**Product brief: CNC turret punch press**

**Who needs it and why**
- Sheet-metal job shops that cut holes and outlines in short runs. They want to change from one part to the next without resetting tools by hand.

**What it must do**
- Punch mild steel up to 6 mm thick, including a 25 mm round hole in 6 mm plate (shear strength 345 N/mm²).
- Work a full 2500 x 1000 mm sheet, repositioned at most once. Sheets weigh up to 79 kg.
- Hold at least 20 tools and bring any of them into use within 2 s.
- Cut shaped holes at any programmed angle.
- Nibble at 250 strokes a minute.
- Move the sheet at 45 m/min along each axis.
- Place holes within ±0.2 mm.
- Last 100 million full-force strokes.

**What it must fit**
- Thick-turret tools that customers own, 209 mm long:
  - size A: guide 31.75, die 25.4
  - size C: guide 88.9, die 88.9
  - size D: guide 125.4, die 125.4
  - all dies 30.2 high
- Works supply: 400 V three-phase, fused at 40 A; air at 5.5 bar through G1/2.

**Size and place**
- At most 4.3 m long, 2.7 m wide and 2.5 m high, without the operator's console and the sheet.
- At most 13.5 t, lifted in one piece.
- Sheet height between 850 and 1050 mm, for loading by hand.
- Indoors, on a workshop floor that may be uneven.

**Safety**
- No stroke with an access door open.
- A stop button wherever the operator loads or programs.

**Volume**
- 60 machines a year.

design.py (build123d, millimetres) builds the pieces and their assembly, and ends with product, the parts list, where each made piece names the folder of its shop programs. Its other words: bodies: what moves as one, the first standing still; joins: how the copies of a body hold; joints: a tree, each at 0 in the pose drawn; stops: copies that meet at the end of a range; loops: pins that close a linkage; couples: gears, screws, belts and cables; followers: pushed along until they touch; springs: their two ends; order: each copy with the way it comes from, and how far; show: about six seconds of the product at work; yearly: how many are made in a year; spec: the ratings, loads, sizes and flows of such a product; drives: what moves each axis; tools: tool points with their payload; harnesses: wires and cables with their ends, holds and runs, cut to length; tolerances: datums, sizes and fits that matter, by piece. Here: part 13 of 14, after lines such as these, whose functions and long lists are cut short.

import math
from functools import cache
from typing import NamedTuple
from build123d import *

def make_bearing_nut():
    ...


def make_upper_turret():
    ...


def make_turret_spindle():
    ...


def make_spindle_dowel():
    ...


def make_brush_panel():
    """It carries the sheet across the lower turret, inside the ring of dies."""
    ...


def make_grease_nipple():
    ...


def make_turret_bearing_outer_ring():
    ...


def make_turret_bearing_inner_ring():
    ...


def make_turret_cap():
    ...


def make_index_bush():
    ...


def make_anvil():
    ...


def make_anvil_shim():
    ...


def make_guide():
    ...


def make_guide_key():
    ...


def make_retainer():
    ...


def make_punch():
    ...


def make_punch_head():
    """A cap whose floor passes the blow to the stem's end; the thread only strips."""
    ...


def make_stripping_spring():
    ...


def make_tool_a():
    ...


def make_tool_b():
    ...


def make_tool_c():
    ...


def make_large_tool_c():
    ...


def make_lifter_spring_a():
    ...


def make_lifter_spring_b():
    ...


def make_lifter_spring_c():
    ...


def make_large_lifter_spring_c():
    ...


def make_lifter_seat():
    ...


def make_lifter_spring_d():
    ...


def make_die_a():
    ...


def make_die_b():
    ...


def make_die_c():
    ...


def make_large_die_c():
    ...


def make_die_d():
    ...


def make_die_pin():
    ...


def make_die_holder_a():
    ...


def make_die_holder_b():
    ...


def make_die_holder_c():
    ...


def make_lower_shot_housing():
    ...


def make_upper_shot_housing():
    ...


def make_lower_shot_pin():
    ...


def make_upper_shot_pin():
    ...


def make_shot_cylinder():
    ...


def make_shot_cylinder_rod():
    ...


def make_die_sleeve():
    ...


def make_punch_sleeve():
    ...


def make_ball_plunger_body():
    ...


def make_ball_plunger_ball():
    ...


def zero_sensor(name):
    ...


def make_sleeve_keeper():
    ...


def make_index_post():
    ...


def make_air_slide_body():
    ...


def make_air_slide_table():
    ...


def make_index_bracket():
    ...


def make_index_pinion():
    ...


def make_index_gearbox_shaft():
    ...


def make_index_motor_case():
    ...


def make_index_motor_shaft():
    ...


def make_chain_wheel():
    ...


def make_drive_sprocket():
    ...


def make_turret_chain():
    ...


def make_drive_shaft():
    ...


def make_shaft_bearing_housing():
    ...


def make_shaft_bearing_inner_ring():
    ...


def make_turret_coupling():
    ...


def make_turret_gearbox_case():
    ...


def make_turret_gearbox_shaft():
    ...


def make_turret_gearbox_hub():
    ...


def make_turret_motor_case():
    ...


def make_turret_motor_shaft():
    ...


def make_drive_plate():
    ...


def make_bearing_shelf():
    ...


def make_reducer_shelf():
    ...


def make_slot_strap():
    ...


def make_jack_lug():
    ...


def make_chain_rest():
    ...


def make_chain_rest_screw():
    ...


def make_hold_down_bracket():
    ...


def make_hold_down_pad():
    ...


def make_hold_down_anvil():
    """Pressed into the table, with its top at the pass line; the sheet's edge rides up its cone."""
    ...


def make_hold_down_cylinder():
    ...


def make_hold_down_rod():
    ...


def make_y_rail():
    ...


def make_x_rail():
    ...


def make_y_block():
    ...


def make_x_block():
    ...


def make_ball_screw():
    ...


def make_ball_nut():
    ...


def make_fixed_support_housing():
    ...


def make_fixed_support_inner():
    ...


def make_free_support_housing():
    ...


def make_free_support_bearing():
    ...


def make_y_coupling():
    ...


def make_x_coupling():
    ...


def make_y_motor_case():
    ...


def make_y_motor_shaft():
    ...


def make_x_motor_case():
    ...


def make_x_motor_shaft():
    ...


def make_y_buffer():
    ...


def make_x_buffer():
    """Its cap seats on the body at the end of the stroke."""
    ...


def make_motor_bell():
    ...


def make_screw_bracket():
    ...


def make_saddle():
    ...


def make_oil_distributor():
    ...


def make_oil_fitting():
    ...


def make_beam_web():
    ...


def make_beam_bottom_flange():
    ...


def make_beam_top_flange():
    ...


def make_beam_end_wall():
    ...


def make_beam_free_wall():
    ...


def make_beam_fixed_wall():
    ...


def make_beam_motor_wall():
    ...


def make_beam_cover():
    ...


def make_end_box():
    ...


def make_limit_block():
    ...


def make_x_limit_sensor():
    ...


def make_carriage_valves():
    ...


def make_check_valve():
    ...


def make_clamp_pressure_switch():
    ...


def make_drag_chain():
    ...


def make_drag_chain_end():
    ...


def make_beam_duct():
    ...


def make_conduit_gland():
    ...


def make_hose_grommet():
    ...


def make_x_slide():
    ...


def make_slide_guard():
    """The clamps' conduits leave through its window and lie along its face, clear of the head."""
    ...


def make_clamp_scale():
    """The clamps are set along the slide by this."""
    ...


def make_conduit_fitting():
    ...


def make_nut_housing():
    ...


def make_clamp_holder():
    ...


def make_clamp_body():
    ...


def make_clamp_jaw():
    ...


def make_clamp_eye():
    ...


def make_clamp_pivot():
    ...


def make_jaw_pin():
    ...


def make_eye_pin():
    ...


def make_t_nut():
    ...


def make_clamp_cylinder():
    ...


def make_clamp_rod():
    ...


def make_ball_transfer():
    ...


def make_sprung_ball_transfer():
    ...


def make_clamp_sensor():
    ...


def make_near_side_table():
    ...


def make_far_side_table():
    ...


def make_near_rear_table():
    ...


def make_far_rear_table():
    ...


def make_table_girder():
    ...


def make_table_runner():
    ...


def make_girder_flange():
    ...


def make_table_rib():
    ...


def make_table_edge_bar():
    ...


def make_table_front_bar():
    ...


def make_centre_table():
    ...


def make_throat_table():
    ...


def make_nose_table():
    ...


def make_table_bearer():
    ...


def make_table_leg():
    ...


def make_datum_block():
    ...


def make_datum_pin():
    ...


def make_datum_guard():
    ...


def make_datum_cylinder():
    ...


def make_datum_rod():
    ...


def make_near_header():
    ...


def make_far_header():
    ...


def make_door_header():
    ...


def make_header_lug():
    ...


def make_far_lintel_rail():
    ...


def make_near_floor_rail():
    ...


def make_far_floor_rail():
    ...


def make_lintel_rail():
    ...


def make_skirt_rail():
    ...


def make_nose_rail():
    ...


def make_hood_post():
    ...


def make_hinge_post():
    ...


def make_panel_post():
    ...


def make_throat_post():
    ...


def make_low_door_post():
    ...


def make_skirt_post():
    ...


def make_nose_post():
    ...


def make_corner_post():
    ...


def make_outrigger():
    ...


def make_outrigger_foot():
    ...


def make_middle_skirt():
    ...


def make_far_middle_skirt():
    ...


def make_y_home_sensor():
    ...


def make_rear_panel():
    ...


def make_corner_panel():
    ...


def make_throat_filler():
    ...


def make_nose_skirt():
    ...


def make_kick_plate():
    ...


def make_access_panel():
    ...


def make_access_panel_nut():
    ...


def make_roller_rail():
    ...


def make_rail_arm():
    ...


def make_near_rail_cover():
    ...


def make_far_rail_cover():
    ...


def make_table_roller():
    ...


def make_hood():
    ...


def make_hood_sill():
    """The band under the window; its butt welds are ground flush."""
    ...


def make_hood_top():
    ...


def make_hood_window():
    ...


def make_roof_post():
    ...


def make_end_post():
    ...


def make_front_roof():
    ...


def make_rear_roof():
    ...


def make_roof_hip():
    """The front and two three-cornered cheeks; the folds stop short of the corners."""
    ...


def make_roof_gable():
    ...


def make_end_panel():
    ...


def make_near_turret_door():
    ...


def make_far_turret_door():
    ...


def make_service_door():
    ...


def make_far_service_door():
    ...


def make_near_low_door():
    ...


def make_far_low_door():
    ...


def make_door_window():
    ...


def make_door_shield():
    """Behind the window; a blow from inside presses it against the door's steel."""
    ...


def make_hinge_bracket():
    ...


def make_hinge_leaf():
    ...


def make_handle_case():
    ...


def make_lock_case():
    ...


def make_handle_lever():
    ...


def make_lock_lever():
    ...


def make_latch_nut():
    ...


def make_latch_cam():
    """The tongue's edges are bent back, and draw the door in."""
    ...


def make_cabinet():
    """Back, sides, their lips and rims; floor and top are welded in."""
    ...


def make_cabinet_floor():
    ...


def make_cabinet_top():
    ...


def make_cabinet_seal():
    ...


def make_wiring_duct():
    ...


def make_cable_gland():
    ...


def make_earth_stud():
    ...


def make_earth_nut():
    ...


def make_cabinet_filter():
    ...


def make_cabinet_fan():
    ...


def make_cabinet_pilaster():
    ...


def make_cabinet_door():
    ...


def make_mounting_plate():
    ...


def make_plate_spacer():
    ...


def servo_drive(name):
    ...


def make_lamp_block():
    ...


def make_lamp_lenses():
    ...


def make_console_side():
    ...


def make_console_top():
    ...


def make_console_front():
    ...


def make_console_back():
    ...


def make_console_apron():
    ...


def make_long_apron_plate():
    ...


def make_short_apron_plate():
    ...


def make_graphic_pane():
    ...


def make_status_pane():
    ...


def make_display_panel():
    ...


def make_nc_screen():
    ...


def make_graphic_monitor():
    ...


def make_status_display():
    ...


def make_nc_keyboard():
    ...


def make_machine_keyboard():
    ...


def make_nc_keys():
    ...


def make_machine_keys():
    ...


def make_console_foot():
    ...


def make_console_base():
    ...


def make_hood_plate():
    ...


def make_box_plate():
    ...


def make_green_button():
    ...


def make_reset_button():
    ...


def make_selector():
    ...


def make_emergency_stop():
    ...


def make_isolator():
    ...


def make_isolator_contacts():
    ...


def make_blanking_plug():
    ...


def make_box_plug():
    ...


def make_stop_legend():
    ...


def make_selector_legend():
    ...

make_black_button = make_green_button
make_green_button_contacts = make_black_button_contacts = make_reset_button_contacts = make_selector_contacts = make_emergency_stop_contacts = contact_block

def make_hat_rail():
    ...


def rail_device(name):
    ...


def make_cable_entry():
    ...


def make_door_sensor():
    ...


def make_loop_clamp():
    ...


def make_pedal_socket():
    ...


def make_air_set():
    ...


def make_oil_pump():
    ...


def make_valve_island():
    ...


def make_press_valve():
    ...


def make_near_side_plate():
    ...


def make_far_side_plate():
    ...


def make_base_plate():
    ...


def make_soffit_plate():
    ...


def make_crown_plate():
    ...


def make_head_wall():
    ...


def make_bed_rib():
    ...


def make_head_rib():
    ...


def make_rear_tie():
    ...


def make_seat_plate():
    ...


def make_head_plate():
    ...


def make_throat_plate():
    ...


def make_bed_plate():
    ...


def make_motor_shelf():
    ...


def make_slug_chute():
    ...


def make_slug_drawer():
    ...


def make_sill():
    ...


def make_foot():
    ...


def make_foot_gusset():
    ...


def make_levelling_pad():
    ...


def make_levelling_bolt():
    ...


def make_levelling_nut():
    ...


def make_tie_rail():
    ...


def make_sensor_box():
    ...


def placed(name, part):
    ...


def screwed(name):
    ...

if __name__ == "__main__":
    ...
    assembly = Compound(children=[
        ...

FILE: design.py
        *placed("Upper turret", make_upper_turret()),  # Upper turret
        *placed("Turret spindle", make_turret_spindle()),  # Turret spindle
        *placed("Spindle dowel", make_spindle_dowel()),  # Spindle dowel
        *placed("Turret bearing inner ring", make_turret_bearing_inner_ring()),  # Turret bearing inner ring
        *placed("Turret bearing outer ring", make_turret_bearing_outer_ring()),  # Turret bearing outer ring
        *placed("Spindle nut", make_bearing_nut()),  # Bearing nut
        *placed("Turret cap", make_turret_cap()),  # Turret cap
        *placed("Index bush", make_index_bush()),  # Index bush
        *placed("Brush panel", make_brush_panel()),  # Brush panel
        *placed("Grease nipple", make_grease_nipple()),  # Grease nipple
        *screwed("Anvil screw"),  # Cap screw M16x100
        *placed("Anvil", make_anvil()),  # Anvil
        *placed("Anvil shim", make_anvil_shim()),  # Anvil shim
        *placed("Lifter spring A", make_lifter_spring_a()),  # Lifter spring A
        *placed("Tool A", make_tool_a()),  # Tool A
        *placed("Die A", make_die_a()),  # Die A
        *placed("Die holder A", make_die_holder_a()),  # Die holder A
        *placed("Lifter spring B", make_lifter_spring_b()),  # Lifter spring B
        *placed("Tool B", make_tool_b()),  # Tool B
        *placed("Die B", make_die_b()),  # Die B
        *placed("Die holder B", make_die_holder_b()),  # Die holder B
        *placed("Lifter spring C", make_lifter_spring_c()),  # Lifter spring C
        *placed("Tool C", make_tool_c()),  # Tool C
        *placed("Die C", make_die_c()),  # Die C
        *placed("Large tool C", make_large_tool_c()),  # Large tool C
        *placed("Large die C", make_large_die_c()),  # Large die C
        *placed("Die holder C", make_die_holder_c()),  # Die holder C
        *placed("Large lifter spring C", make_large_lifter_spring_c()),  # Large lifter spring C
        *placed("Lifter seat", make_lifter_seat()),  # Lifter seat
        *placed("Lifter spring D", make_lifter_spring_d()),  # Lifter spring D
        *placed("Guide", make_guide()),  # Guide
        *placed("Guide key", make_guide_key()),  # Guide key
        *placed("Retainer", make_retainer()),  # Retainer
        *placed("Punch", make_punch()),  # Punch
        *placed("Punch head", make_punch_head()),  # Punch head
        *screwed("Head set screw"),  # Head set screw
        *placed("Die D", make_die_d()),  # Die D
        *placed("Die pin", make_die_pin()),  # Die pin
        *placed("Stripping spring", make_stripping_spring()),  # Stripping spring
        *screwed("Shot housing screw"),  # Cap screw M10x40
        *screwed("Shot cylinder screw"),  # Cylinder screw
        *placed("Shot cylinder", make_shot_cylinder()),  # Shot cylinder
        *placed("Shot cylinder rod", make_shot_cylinder_rod()),  # Shot cylinder rod
        *placed("Lower shot housing", make_lower_shot_housing()),  # Lower shot housing
        *placed("Lower shot pin", make_lower_shot_pin()),  # Lower shot pin
        *placed("Upper shot housing", make_upper_shot_housing()),  # Upper shot housing
        *placed("Upper shot pin", make_upper_shot_pin()),  # Upper shot pin
        *screwed("Index post screw"),  # Index post screw
        *screwed("Air slide screw"),  # Air slide screw
        *screwed("Index bracket screw"),  # Cap screw M5x14
        *screwed("Index gearbox screw"),  # Cap screw M5x14
        *screwed("Pinion set screw"),  # Pinion set screw
        *placed("Die sleeve", make_die_sleeve()),  # Die sleeve
        *placed("Punch sleeve", make_punch_sleeve()),  # Punch sleeve
        *placed("Lower zero sensor", zero_sensor("Lower zero sensor")),  # Lower zero sensor
        *placed("Upper zero sensor", zero_sensor("Upper zero sensor")),  # Upper zero sensor
        *placed("Ball plunger body", make_ball_plunger_body()),  # Ball plunger body
        *placed("Ball plunger ball", make_ball_plunger_ball()),  # Ball plunger ball
        *placed("Sleeve keeper", make_sleeve_keeper()),  # Sleeve keeper
        *placed("Index post", make_index_post()),  # Index post
        *placed("Index bracket", make_index_bracket()),  # Index bracket
        *placed("Index pinion", make_index_pinion()),  # Index pinion
        *placed("Air slide body", make_air_slide_body()),  # Air slide body
        *placed("Air slide table", make_air_slide_table()),  # Air slide table
        *placed("Index gearbox shaft", make_index_gearbox_shaft()),  # Index gearbox shaft
        *placed("Index motor case", make_index_motor_case()),  # Index motor case
        *placed("Index motor shaft", make_index_motor_shaft()),  # Index motor shaft
        *screwed("Shaft bearing screw"),  # Cap screw M12x35
        *screwed("Turret gearbox screw"),  # Cap screw M10x35
        *screwed("Turret motor screw"),  # Cap screw M12x35
        *placed("Chain wheel", make_chain_wheel()),  # Chain wheel
        *placed("Drive shaft", make_drive_shaft()),  # Drive shaft
        *placed("Drive sprocket", make_drive_sprocket()),  # Drive sprocket
        *placed("Turret chain", make_turret_chain()),  # Turret chain
        *placed("Shaft bearing housing", make_shaft_bearing_housing()),  # Shaft bearing housing
        *placed("Shaft bearing inner ring", make_shaft_bearing_inner_ring()),  # Shaft bearing inner ring
        *placed("Turret coupling", make_turret_coupling()),  # Turret coupling
        *placed("Turret gearbox case", make_turret_gearbox_case()),  # Turret gearbox case
        *placed("Turret gearbox shaft", make_turret_gearbox_shaft()),  # Turret gearbox shaft
        *placed("Turret gearbox hub", make_turret_gearbox_hub()),  # Turret gearbox hub
        *placed("Turret motor case", make_turret_motor_case()),  # Turret motor case
        *placed("Turret motor shaft", make_turret_motor_shaft()),  # Turret motor shaft
        *screwed("Drive plate screw"),  # Cap screw M16x100
        *screwed("Jack screw"),  # Jack screw
        *placed("Chain rest screw", make_chain_rest_screw()),  # Chain rest screw
        *placed("Drive plate", make_drive_plate()),  # Drive plate
        *placed("Bearing shelf", make_bearing_shelf()),  # Bearing shelf
        *placed("Reducer shelf", make_reducer_shelf()),  # Reducer shelf
        *placed("Slot strap", make_slot_strap()),  # Slot strap
        *placed("Jack lug", make_jack_lug()),  # Jack lug
        *placed("Chain rest", make_chain_rest()),  # Chain rest
        *screwed("Hold-down bracket screw"),  # Cap screw M12x35
        *screwed("Hold-down cylinder screw"),  # Cylinder screw
        *placed("Hold-down bracket", make_hold_down_bracket()),  # Hold-down bracket
        *placed("Hold-down pad", make_hold_down_pad()),  # Hold-down pad
        *placed("Hold-down anvil", make_hold_down_anvil()),  # Hold-down anvil
        *placed("Hold-down cylinder", make_hold_down_cylinder()),  # Hold-down cylinder
        *placed("Hold-down rod", make_hold_down_rod()),  # Hold-down rod
        *screwed("Y rail screw"),  # Cap screw M8x35
        *screwed("X rail screw"),  # X rail screw
        *screwed("Y block screw"),  # Y block screw
        *screwed("X block screw"),  # X block screw
        *screwed("Ball nut screw"),  # Cap screw M8x35
        *screwed("Fixed support screw"),  # Cap screw M8x35
        *screwed("Free support screw"),  # Cap screw M8x25
        *screwed("Y motor screw"),  # Cap screw M8x25
        *screwed("X motor screw"),  # Cap screw M8x25
        *screwed("Motor bell screw"),  # Cap screw M10x40
        *screwed("Screw bracket screw"),  # Cap screw M16x40
        *placed("Y rail", make_y_rail()),  # Y rail
        *placed("Y block", make_y_block()),  # Y block
        *placed("X rail", make_x_rail()),  # X rail
        *placed("X block", make_x_block()),  # X block
        *placed("Ball screw", make_ball_screw()),  # Ball screw
        *placed("Ball nut", make_ball_nut()),  # Ball nut
        *placed("Fixed support housing", make_fixed_support_housing()),  # Fixed support housing
        *placed("Fixed support inner", make_fixed_support_inner()),  # Fixed support inner
        *placed("Free support housing", make_free_support_housing()),  # Free support housing
        *placed("Free support bearing", make_free_support_bearing()),  # Free support bearing
        *placed("Y coupling", make_y_coupling()),  # Y coupling
        *placed("X coupling", make_x_coupling()),  # X coupling
        *placed("Y motor case", make_y_motor_case()),  # Y motor case
        *placed("Y motor shaft", make_y_motor_shaft()),  # Y motor shaft
        *placed("X motor case", make_x_motor_case()),  # X motor case
        *placed("X motor shaft", make_x_motor_shaft()),  # X motor shaft
        *placed("Y buffer", make_y_buffer()),  # Y buffer
        *placed("X buffer", make_x_buffer()),  # X buffer

        *placed("Motor bell", make_motor_bell()),  # Motor bell
        *placed("Screw bracket", make_screw_bracket()),  # Screw bracket
        *placed("Saddle", make_saddle()),  # Saddle
        *screwed("Distributor screw"),  # Distributor screw
        *placed("Oil distributor", make_oil_distributor()),  # Oil distributor
        *placed("Oil fitting", make_oil_fitting()),  # Oil fitting
        *screwed("Beam screw"),  # Cap screw M12x35
        *screwed("Free wall screw"),  # Sunk screw M8x35
        *screwed("Beam cover screw"),  # Guard screw
        *screwed("Carriage valve screw"),  # Wall unit screw
        *screwed("End box screw"),  # Guard screw
        *placed("Beam web", make_beam_web()),  # Beam web
        *placed("Beam bottom flange", make_beam_bottom_flange()),  # Beam bottom flange
        *placed("Beam top flange", make_beam_top_flange()),  # Beam top flange
        *placed("Beam end wall", make_beam_end_wall()),  # Beam end wall
        *placed("Beam free wall", make_beam_free_wall()),  # Beam free wall
        *placed("Beam fixed wall", make_beam_fixed_wall()),  # Beam fixed wall
        *placed("Beam motor wall", make_beam_motor_wall()),  # Beam motor wall
        *placed("Beam cover", make_beam_cover()),  # Beam cover
        *placed("End box", make_end_box()),  # End box
        *screwed("Limit block screw"),  # Panel screw
        *screwed("Drag chain screw"),  # Trim screw
        *screwed("Chain end screw"),  # Trim screw
        *placed("Drag chain", make_drag_chain()),  # Drag chain
        *placed("Drag chain end", make_drag_chain_end()),  # Drag chain end
        *placed("Beam duct", make_beam_duct()),  # Beam duct
        *placed("Check valve", make_check_valve()),  # Check valve
        *placed("Clamp pressure switch", make_clamp_pressure_switch()),  # Clamp pressure switch
        *placed("X limit sensor", make_x_limit_sensor()),  # X limit sensor
        *placed("Limit block", make_limit_block()),  # Limit block
        *placed("Carriage valves", make_carriage_valves()),  # Carriage valves
        *placed("Hose grommet", make_hose_grommet()),  # Hose grommet
        *placed("Conduit gland", make_conduit_gland()),  # Conduit gland
        *screwed("Nut housing screw"),  # Cap screw M8x55
        *screwed("Clamp screw"),  # Clamp screw
        *screwed("Clamp cylinder screw"),  # Clamp cylinder screw
        *placed("X slide", make_x_slide()),  # X slide
        *screwed("Slide guard screw"),  # Guard screw
        *placed("Slide guard", make_slide_guard()),  # Slide guard
        *placed("Clamp scale", make_clamp_scale()),  # Clamp scale
        *placed("Nut housing", make_nut_housing()),  # Nut housing
        *placed("Clamp holder", make_clamp_holder()),  # Clamp holder
        *placed("Clamp body", make_clamp_body()),  # Clamp body
        *placed("Clamp jaw", make_clamp_jaw()),  # Clamp jaw
        *placed("Clamp eye", make_clamp_eye()),  # Clamp eye
        *placed("Clamp pivot", make_clamp_pivot()),  # Clamp pivot
        *placed("Jaw pin", make_jaw_pin()),  # Jaw pin
        *placed("Eye pin", make_eye_pin()),  # Eye pin
        *placed("Clamp T-nut", make_t_nut()),  # T-nut
        *placed("Clamp cylinder", make_clamp_cylinder()),  # Clamp cylinder
        *placed("Clamp rod", make_clamp_rod()),  # Clamp rod
        *placed("Conduit fitting", make_conduit_fitting()),  # Conduit fitting
        *screwed("Girder screw"),  # Cap screw M16x40
        *screwed("Side table screw"),  # Side table screw
        *screwed("Bearer screw"),  # Bearer screw
        *screwed("Centre table screw"),  # Sunk screw M8x35
        *screwed("Nose table screw"),  # Nose table screw
        *placed("Side ball transfer", make_ball_transfer()),  # Ball transfer
        *placed("Ball transfer", make_ball_transfer()),  # Ball transfer
        *placed("Sprung ball transfer", make_sprung_ball_transfer()),  # Sprung ball transfer
        *placed("Clamp sensor", make_clamp_sensor()),  # Clamp sensor
        *placed("Near side table", make_near_side_table()),  # Near side table
        *placed("Near rear table", make_near_rear_table()),  # Near rear table
        *placed("Far side table", make_far_side_table()),  # Far side table
        *placed("Far rear table", make_far_rear_table()),  # Far rear table
        *placed("Table girder", make_table_girder()),  # Table girder
        *placed("Table runner", make_table_runner()),  # Table runner
        *placed("Girder flange", make_girder_flange()),  # Girder flange
        *placed("Table rib", make_table_rib()),  # Table rib
        *placed("Table edge bar", make_table_edge_bar()),  # Table edge bar
        *placed("Table front bar", make_table_front_bar()),  # Table front bar
        *placed("Centre table", make_centre_table()),  # Centre table
        *placed("Throat table", make_throat_table()),  # Throat table
        *placed("Nose table", make_nose_table()),  # Nose table
        *placed("Table bearer", make_table_bearer()),  # Table bearer
        *placed("Table leg", make_table_leg()),  # Table leg
        *screwed("Datum block screw"),  # Sunk screw M6x20
        *screwed("Datum cylinder screw"),  # Datum cylinder screw
        *screwed("Datum guard screw"),  # Panel screw
        *placed("Datum block", make_datum_block()),  # Datum block
        *placed("Datum pin", make_datum_pin()),  # Datum pin
        *placed("Datum guard", make_datum_guard()),  # Datum guard
        *placed("Datum cylinder", make_datum_cylinder()),  # Datum cylinder
        *placed("Datum rod", make_datum_rod()),  # Datum rod
        *screwed("Header lug screw"),  # Wall unit screw
        *placed("Header lug", make_header_lug()),  # Header lug
        *screwed("Outrigger screw"),  # Cap screw M12x30
        *placed("Outrigger", make_outrigger()),  # Outrigger
        *placed("Outrigger foot", make_outrigger_foot()),  # Outrigger foot
        *placed("Near header", make_near_header()),  # Near header
        *placed("Far header", make_far_header()),  # Far header
        *placed("Door header", make_door_header()),  # Door header
        *placed("Far lintel rail", make_far_lintel_rail()),  # Far lintel rail
        *placed("Near floor rail", make_near_floor_rail()),  # Near floor rail
        *placed("Far floor rail", make_far_floor_rail()),  # Far floor rail
        *placed("Lintel rail", make_lintel_rail()),  # Lintel rail
        *placed("Skirt rail", make_skirt_rail()),  # Skirt rail
        *placed("Nose rail", make_nose_rail()),  # Nose rail
        *placed("Hood post", make_hood_post()),  # Hood post
        *placed("Hinge post", make_hinge_post()),  # Hinge post
        *placed("Far hinge post", make_hinge_post()),  # Hinge post
        *placed("Panel post", make_panel_post()),  # Panel post
        *placed("Throat post", make_throat_post()),  # Throat post
        *placed("Low door post", make_low_door_post()),  # Low door post
        *placed("Skirt post", make_skirt_post()),  # Skirt post
        *placed("Nose post", make_nose_post()),  # Nose post
        *placed("Corner post", make_corner_post()),  # Corner post
        *screwed("Middle skirt screw"),  # Panel screw
        *screwed("Rear panel screw"),  # Panel screw
        *screwed("Corner panel screw"),  # Panel screw
        *screwed("Nose skirt screw"),  # Panel screw
        *screwed("Kick plate screw"),  # Trim screw
        *screwed("Access panel screw"),  # Panel screw
        *screwed("Hood screw"),  # Panel screw
        *screwed("Rail arm screw"),  # Cap screw M12x50
        *screwed("Rail cover screw"),  # Guard screw
        *placed("Access panel nut", make_access_panel_nut()),  # Access panel nut
        *placed("Middle skirt", make_middle_skirt()),  # Middle skirt
        *placed("Far middle skirt", make_far_middle_skirt()),  # Far middle skirt
        *placed("Rear panel", make_rear_panel()),  # Rear panel
        *placed("Corner panel", make_corner_panel()),  # Corner panel
        *placed("Throat filler", make_throat_filler()),  # Throat filler
        *placed("Nose skirt", make_nose_skirt()),  # Nose skirt
        *placed("Kick plate", make_kick_plate()),  # Kick plate
        *placed("Access panel", make_access_panel()),  # Access panel
        *placed("Roller rail", make_roller_rail()),  # Roller rail
        *placed("Rail arm", make_rail_arm()),  # Rail arm
        *placed("Near rail cover", make_near_rail_cover()),  # Near rail cover
        *placed("Far rail cover", make_far_rail_cover()),  # Far rail cover
        *placed("Table roller", make_table_roller()),  # Table roller
        *screwed("Home sensor screw"),  # Pane screw
        *placed("Y home sensor", make_y_home_sensor()),  # Y home sensor
        *placed("Skirt grommet", make_hose_grommet()),  # Hose grommet
        *placed("Hood", make_hood()),  # Hood
        *placed("Hood sill", make_hood_sill()),  # Hood sill
        *placed("Hood top", make_hood_top()),  # Hood top
        *placed("Hood window", make_hood_window()),  # Hood window
        *screwed("Roof screw"),  # Cover screw
        *screwed("End panel screw"),  # Cover screw
        *placed("Roof post", make_roof_post()),  # Roof post
        *placed("End post", make_end_post()),  # End post
        *placed("Front roof", make_front_roof()),  # Front roof
        *placed("Rear roof", make_rear_roof()),  # Rear roof
        *placed("Roof hip", make_roof_hip()),  # Roof hip
        *placed("Roof gable", make_roof_gable()),  # Roof gable
        *placed("End panel", make_end_panel()),  # End panel
        *screwed("Cam screw"),  # Guard screw
        *placed("Near turret door", make_near_turret_door()),  # Near turret door
        *placed("Service door", make_service_door()),  # Service door
        *placed("Near low door", make_near_low_door()),  # Near low door
        *placed("Far turret door", make_far_turret_door()),  # Far turret door
        *placed("Far service door", make_far_service_door()),  # Far service door
        *placed("Far low door", make_far_low_door()),  # Far low door
        *placed("Cabinet door", make_cabinet_door()),  # Cabinet door
        *placed("Door window", make_door_window()),  # Door window
        *placed("Door shield", make_door_shield()),  # Door shield
        *placed("Hinge bracket", make_hinge_bracket()),  # Hinge bracket
        *placed("Hinge leaf", make_hinge_leaf()),  # Hinge leaf
        *placed("Handle case", make_handle_case()),  # Handle case
        *placed("Handle lever", make_handle_lever()),  # Handle lever
        *placed("Lock case", make_lock_case()),  # Lock case
        *placed("Lock lever", make_lock_lever()),  # Lock lever
        *placed("Latch nut", make_latch_nut()),  # Latch nut
        *placed("Latch cam", make_latch_cam()),  # Latch cam
        *screwed("Cabinet screw"),  # Cap screw M10x40
        *screwed("Servo drive screw"),  # Cap screw M5x14
        *screwed("Lamp block screw"),  # Trim screw
        *placed("Cabinet fan", make_cabinet_fan()),  # Cabinet fan
        *placed("Cabinet filter", make_cabinet_filter()),  # Cabinet filter
        *placed("Cabinet seal", make_cabinet_seal()),  # Cabinet seal
        *placed("Wiring duct", make_wiring_duct()),  # Wiring duct
        *placed("Upright duct", make_wiring_duct()),  # Wiring duct
        *placed("Earth stud", make_earth_stud()),  # Earth stud
        *placed("Earth nut", make_earth_nut()),  # Earth nut
        *screwed("Earth screw"),  # Wall unit screw
        *placed("Cable gland", make_cable_gland()),  # Cable gland
        *placed("Cabinet", make_cabinet()),  # Cabinet
        *placed("Cabinet floor", make_cabinet_floor()),  # Cabinet floor
        *placed("Cabinet top", make_cabinet_top()),  # Cabinet top
        *placed("Cabinet pilaster", make_cabinet_pilaster()),  # Cabinet pilaster
        *placed("Mounting plate", make_mounting_plate()),  # Mounting plate
        *placed("Plate spacer", make_plate_spacer()),  # Plate spacer
        *placed("Large servo drive", servo_drive("Large servo drive")),  # Large servo drive
        *placed("Middle servo drive", servo_drive("Middle servo drive")),  # Middle servo drive
        *placed("Small servo drive", servo_drive("Small servo drive")),  # Small servo drive
        *placed("CNC unit", servo_drive("CNC unit")),  # CNC unit
        *placed("Lamp block", make_lamp_block()),  # Lamp block
        *placed("Lamp lenses", make_lamp_lenses()),  # Lamp lenses
        *screwed("Pane screw"),  # Pane screw
        *screwed("Screen screw"),  # Trim screw
        *screwed("Keyboard screw"),  # Guard screw
        *screwed("Apron screw"),  # Apron screw
        *screwed("Console back screw"),  # Trim screw
        *placed("Console side", make_console_side()),  # Console side
        *placed("Console top", make_console_top()),  # Console top
        *placed("Console front", make_console_front()),  # Console front
        *placed("Console back", make_console_back()),  # Console back
        *placed("Console base", make_console_base()),  # Console base
        *placed("Console apron", make_console_apron()),  # Console apron
        *placed("Long apron plate", make_long_apron_plate()),  # Long apron plate
        *placed("Short apron plate", make_short_apron_plate()),  # Short apron plate
        *placed("Display panel", make_display_panel()),  # Display panel
        *placed("Graphic pane", make_graphic_pane()),  # Graphic pane
        *placed("Status pane", make_status_pane()),  # Status pane
        *placed("NC screen", make_nc_screen()),  # NC screen
        *placed("Graphic monitor", make_graphic_monitor()),  # Graphic monitor
        *placed("Status display", make_status_display()),  # Status display
        *placed("NC keyboard", make_nc_keyboard()),  # NC keyboard
        *placed("NC keys", make_nc_keys()),  # NC keys
        *placed("Machine keyboard", make_machine_keyboard()),  # Machine keyboard
        *placed("Machine keys", make_machine_keys()),  # Machine keys
        *placed("Console foot", make_console_foot()),  # Console foot
        *screwed("Hood plate screw"),  # Trim screw
        *screwed("Box plate screw"),  # Trim screw
        *placed("Hood plate", make_hood_plate()),  # Hood plate
        *placed("Box plate", make_box_plate()),  # Box plate
        *placed("Green button", make_green_button()),  # Green button
        *placed("Green button contacts", make_green_button_contacts()),  # Green button contacts
        *placed("Black button", make_black_button()),  # Black button
        *placed("Black button contacts", make_black_button_contacts()),  # Black button contacts
        *placed("Reset button", make_reset_button()),  # Reset button
        *placed("Reset button contacts", make_reset_button_contacts()),  # Reset button contacts
        *placed("Selector", make_selector()),  # Selector
        *placed("Selector contacts", make_selector_contacts()),  # Selector contacts
        *placed("Emergency stop", make_emergency_stop()),  # Emergency stop
        *placed("Emergency stop contacts", make_emergency_stop_contacts()),  # Emergency stop contacts
        *placed("Isolator", make_isolator()),  # Isolator
        *placed("Isolator contacts", make_isolator_contacts()),  # Isolator contacts
        *placed("Blanking plug", make_blanking_plug()),  # Blanking plug
        *placed("Box plug", make_box_plug()),  # Box plug
        *placed("Stop legend", make_stop_legend()),  # Stop legend
        *placed("Selector legend", make_selector_legend()),  # Selector legend
        *screwed("Hat rail screw"),  # Guard screw
        *screwed("Wall unit screw"),  # Wall unit screw
        *placed("Hat rail", make_hat_rail()),  # Hat rail
        *placed("Cable entry", make_cable_entry()),  # Cable entry
        *placed("Door sensor", make_door_sensor()),  # Door sensor
        *placed("Loop clamp", make_loop_clamp()),  # Loop clamp
        *placed("Drive breaker", rail_device("Drive breaker")),  # Drive breaker
        *placed("Motor breaker", rail_device("Motor breaker")),  # Motor breaker
        *placed("Control breaker", rail_device("Control breaker")),  # Control breaker
        *placed("Contactor", rail_device("Contactor")),  # Contactor
        *placed("Power supply", rail_device("Power supply")),  # Power supply
        *placed("Safety relay", rail_device("Safety relay")),  # Safety relay
        *placed("PLC module", rail_device("PLC module")),  # PLC module
        *placed("Terminal strip", rail_device("Terminal strip")),  # Terminal strip
        *placed("Mains terminals", rail_device("Mains terminals")),  # Mains terminals
        *placed("Air set", make_air_set()),  # Air set
        *placed("Oil pump", make_oil_pump()),  # Oil pump
        *placed("Valve island", make_valve_island()),  # Valve island
        *placed("Press valve", make_press_valve()),  # Press valve
        *placed("Pedal socket", make_pedal_socket()),  # Pedal socket
        *placed("Base plate", make_base_plate()),  # Base plate
        *placed("Seat plate", make_seat_plate()),  # Seat plate
        *placed("Head plate", make_head_plate()),  # Head plate
        *placed("Soffit plate", make_soffit_plate()),  # Soffit plate
        *placed("Crown plate", make_crown_plate()),  # Crown plate
        *placed("Throat plate", make_throat_plate()),  # Throat plate
        *placed("Head wall", make_head_wall()),  # Head wall
        *placed("Bed rib", make_bed_rib()),  # Bed rib
        *placed("Rear tie", make_rear_tie()),  # Rear tie
        *placed("Head rib", make_head_rib()),  # Head rib
        *placed("Near side plate", make_near_side_plate()),  # Near side plate
        *placed("Far side plate", make_far_side_plate()),  # Far side plate
        *placed("Bed plate", make_bed_plate()),  # Bed plate
        *placed("Motor shelf", make_motor_shelf()),  # Motor shelf
        *placed("Sill", make_sill()),  # Sill
        *placed("Foot", make_foot()),  # Foot
        *placed("Foot gusset", make_foot_gusset()),  # Foot gusset
        *placed("Slug chute", make_slug_chute()),  # Slug chute
        *placed("Slug drawer", make_slug_drawer()),  # Slug drawer
        *placed("Levelling pad", make_levelling_pad()),  # Levelling pad
        *placed("Levelling bolt", make_levelling_bolt()),  # Levelling bolt
        *placed("Levelling nut", make_levelling_nut()),  # Levelling nut
        *placed("Tie rail", make_tie_rail()),  # Tie rail
        *screwed("Sensor box screw"),  # Wall unit screw
        *placed("Sensor box", make_sensor_box()),  # Sensor box
    ])
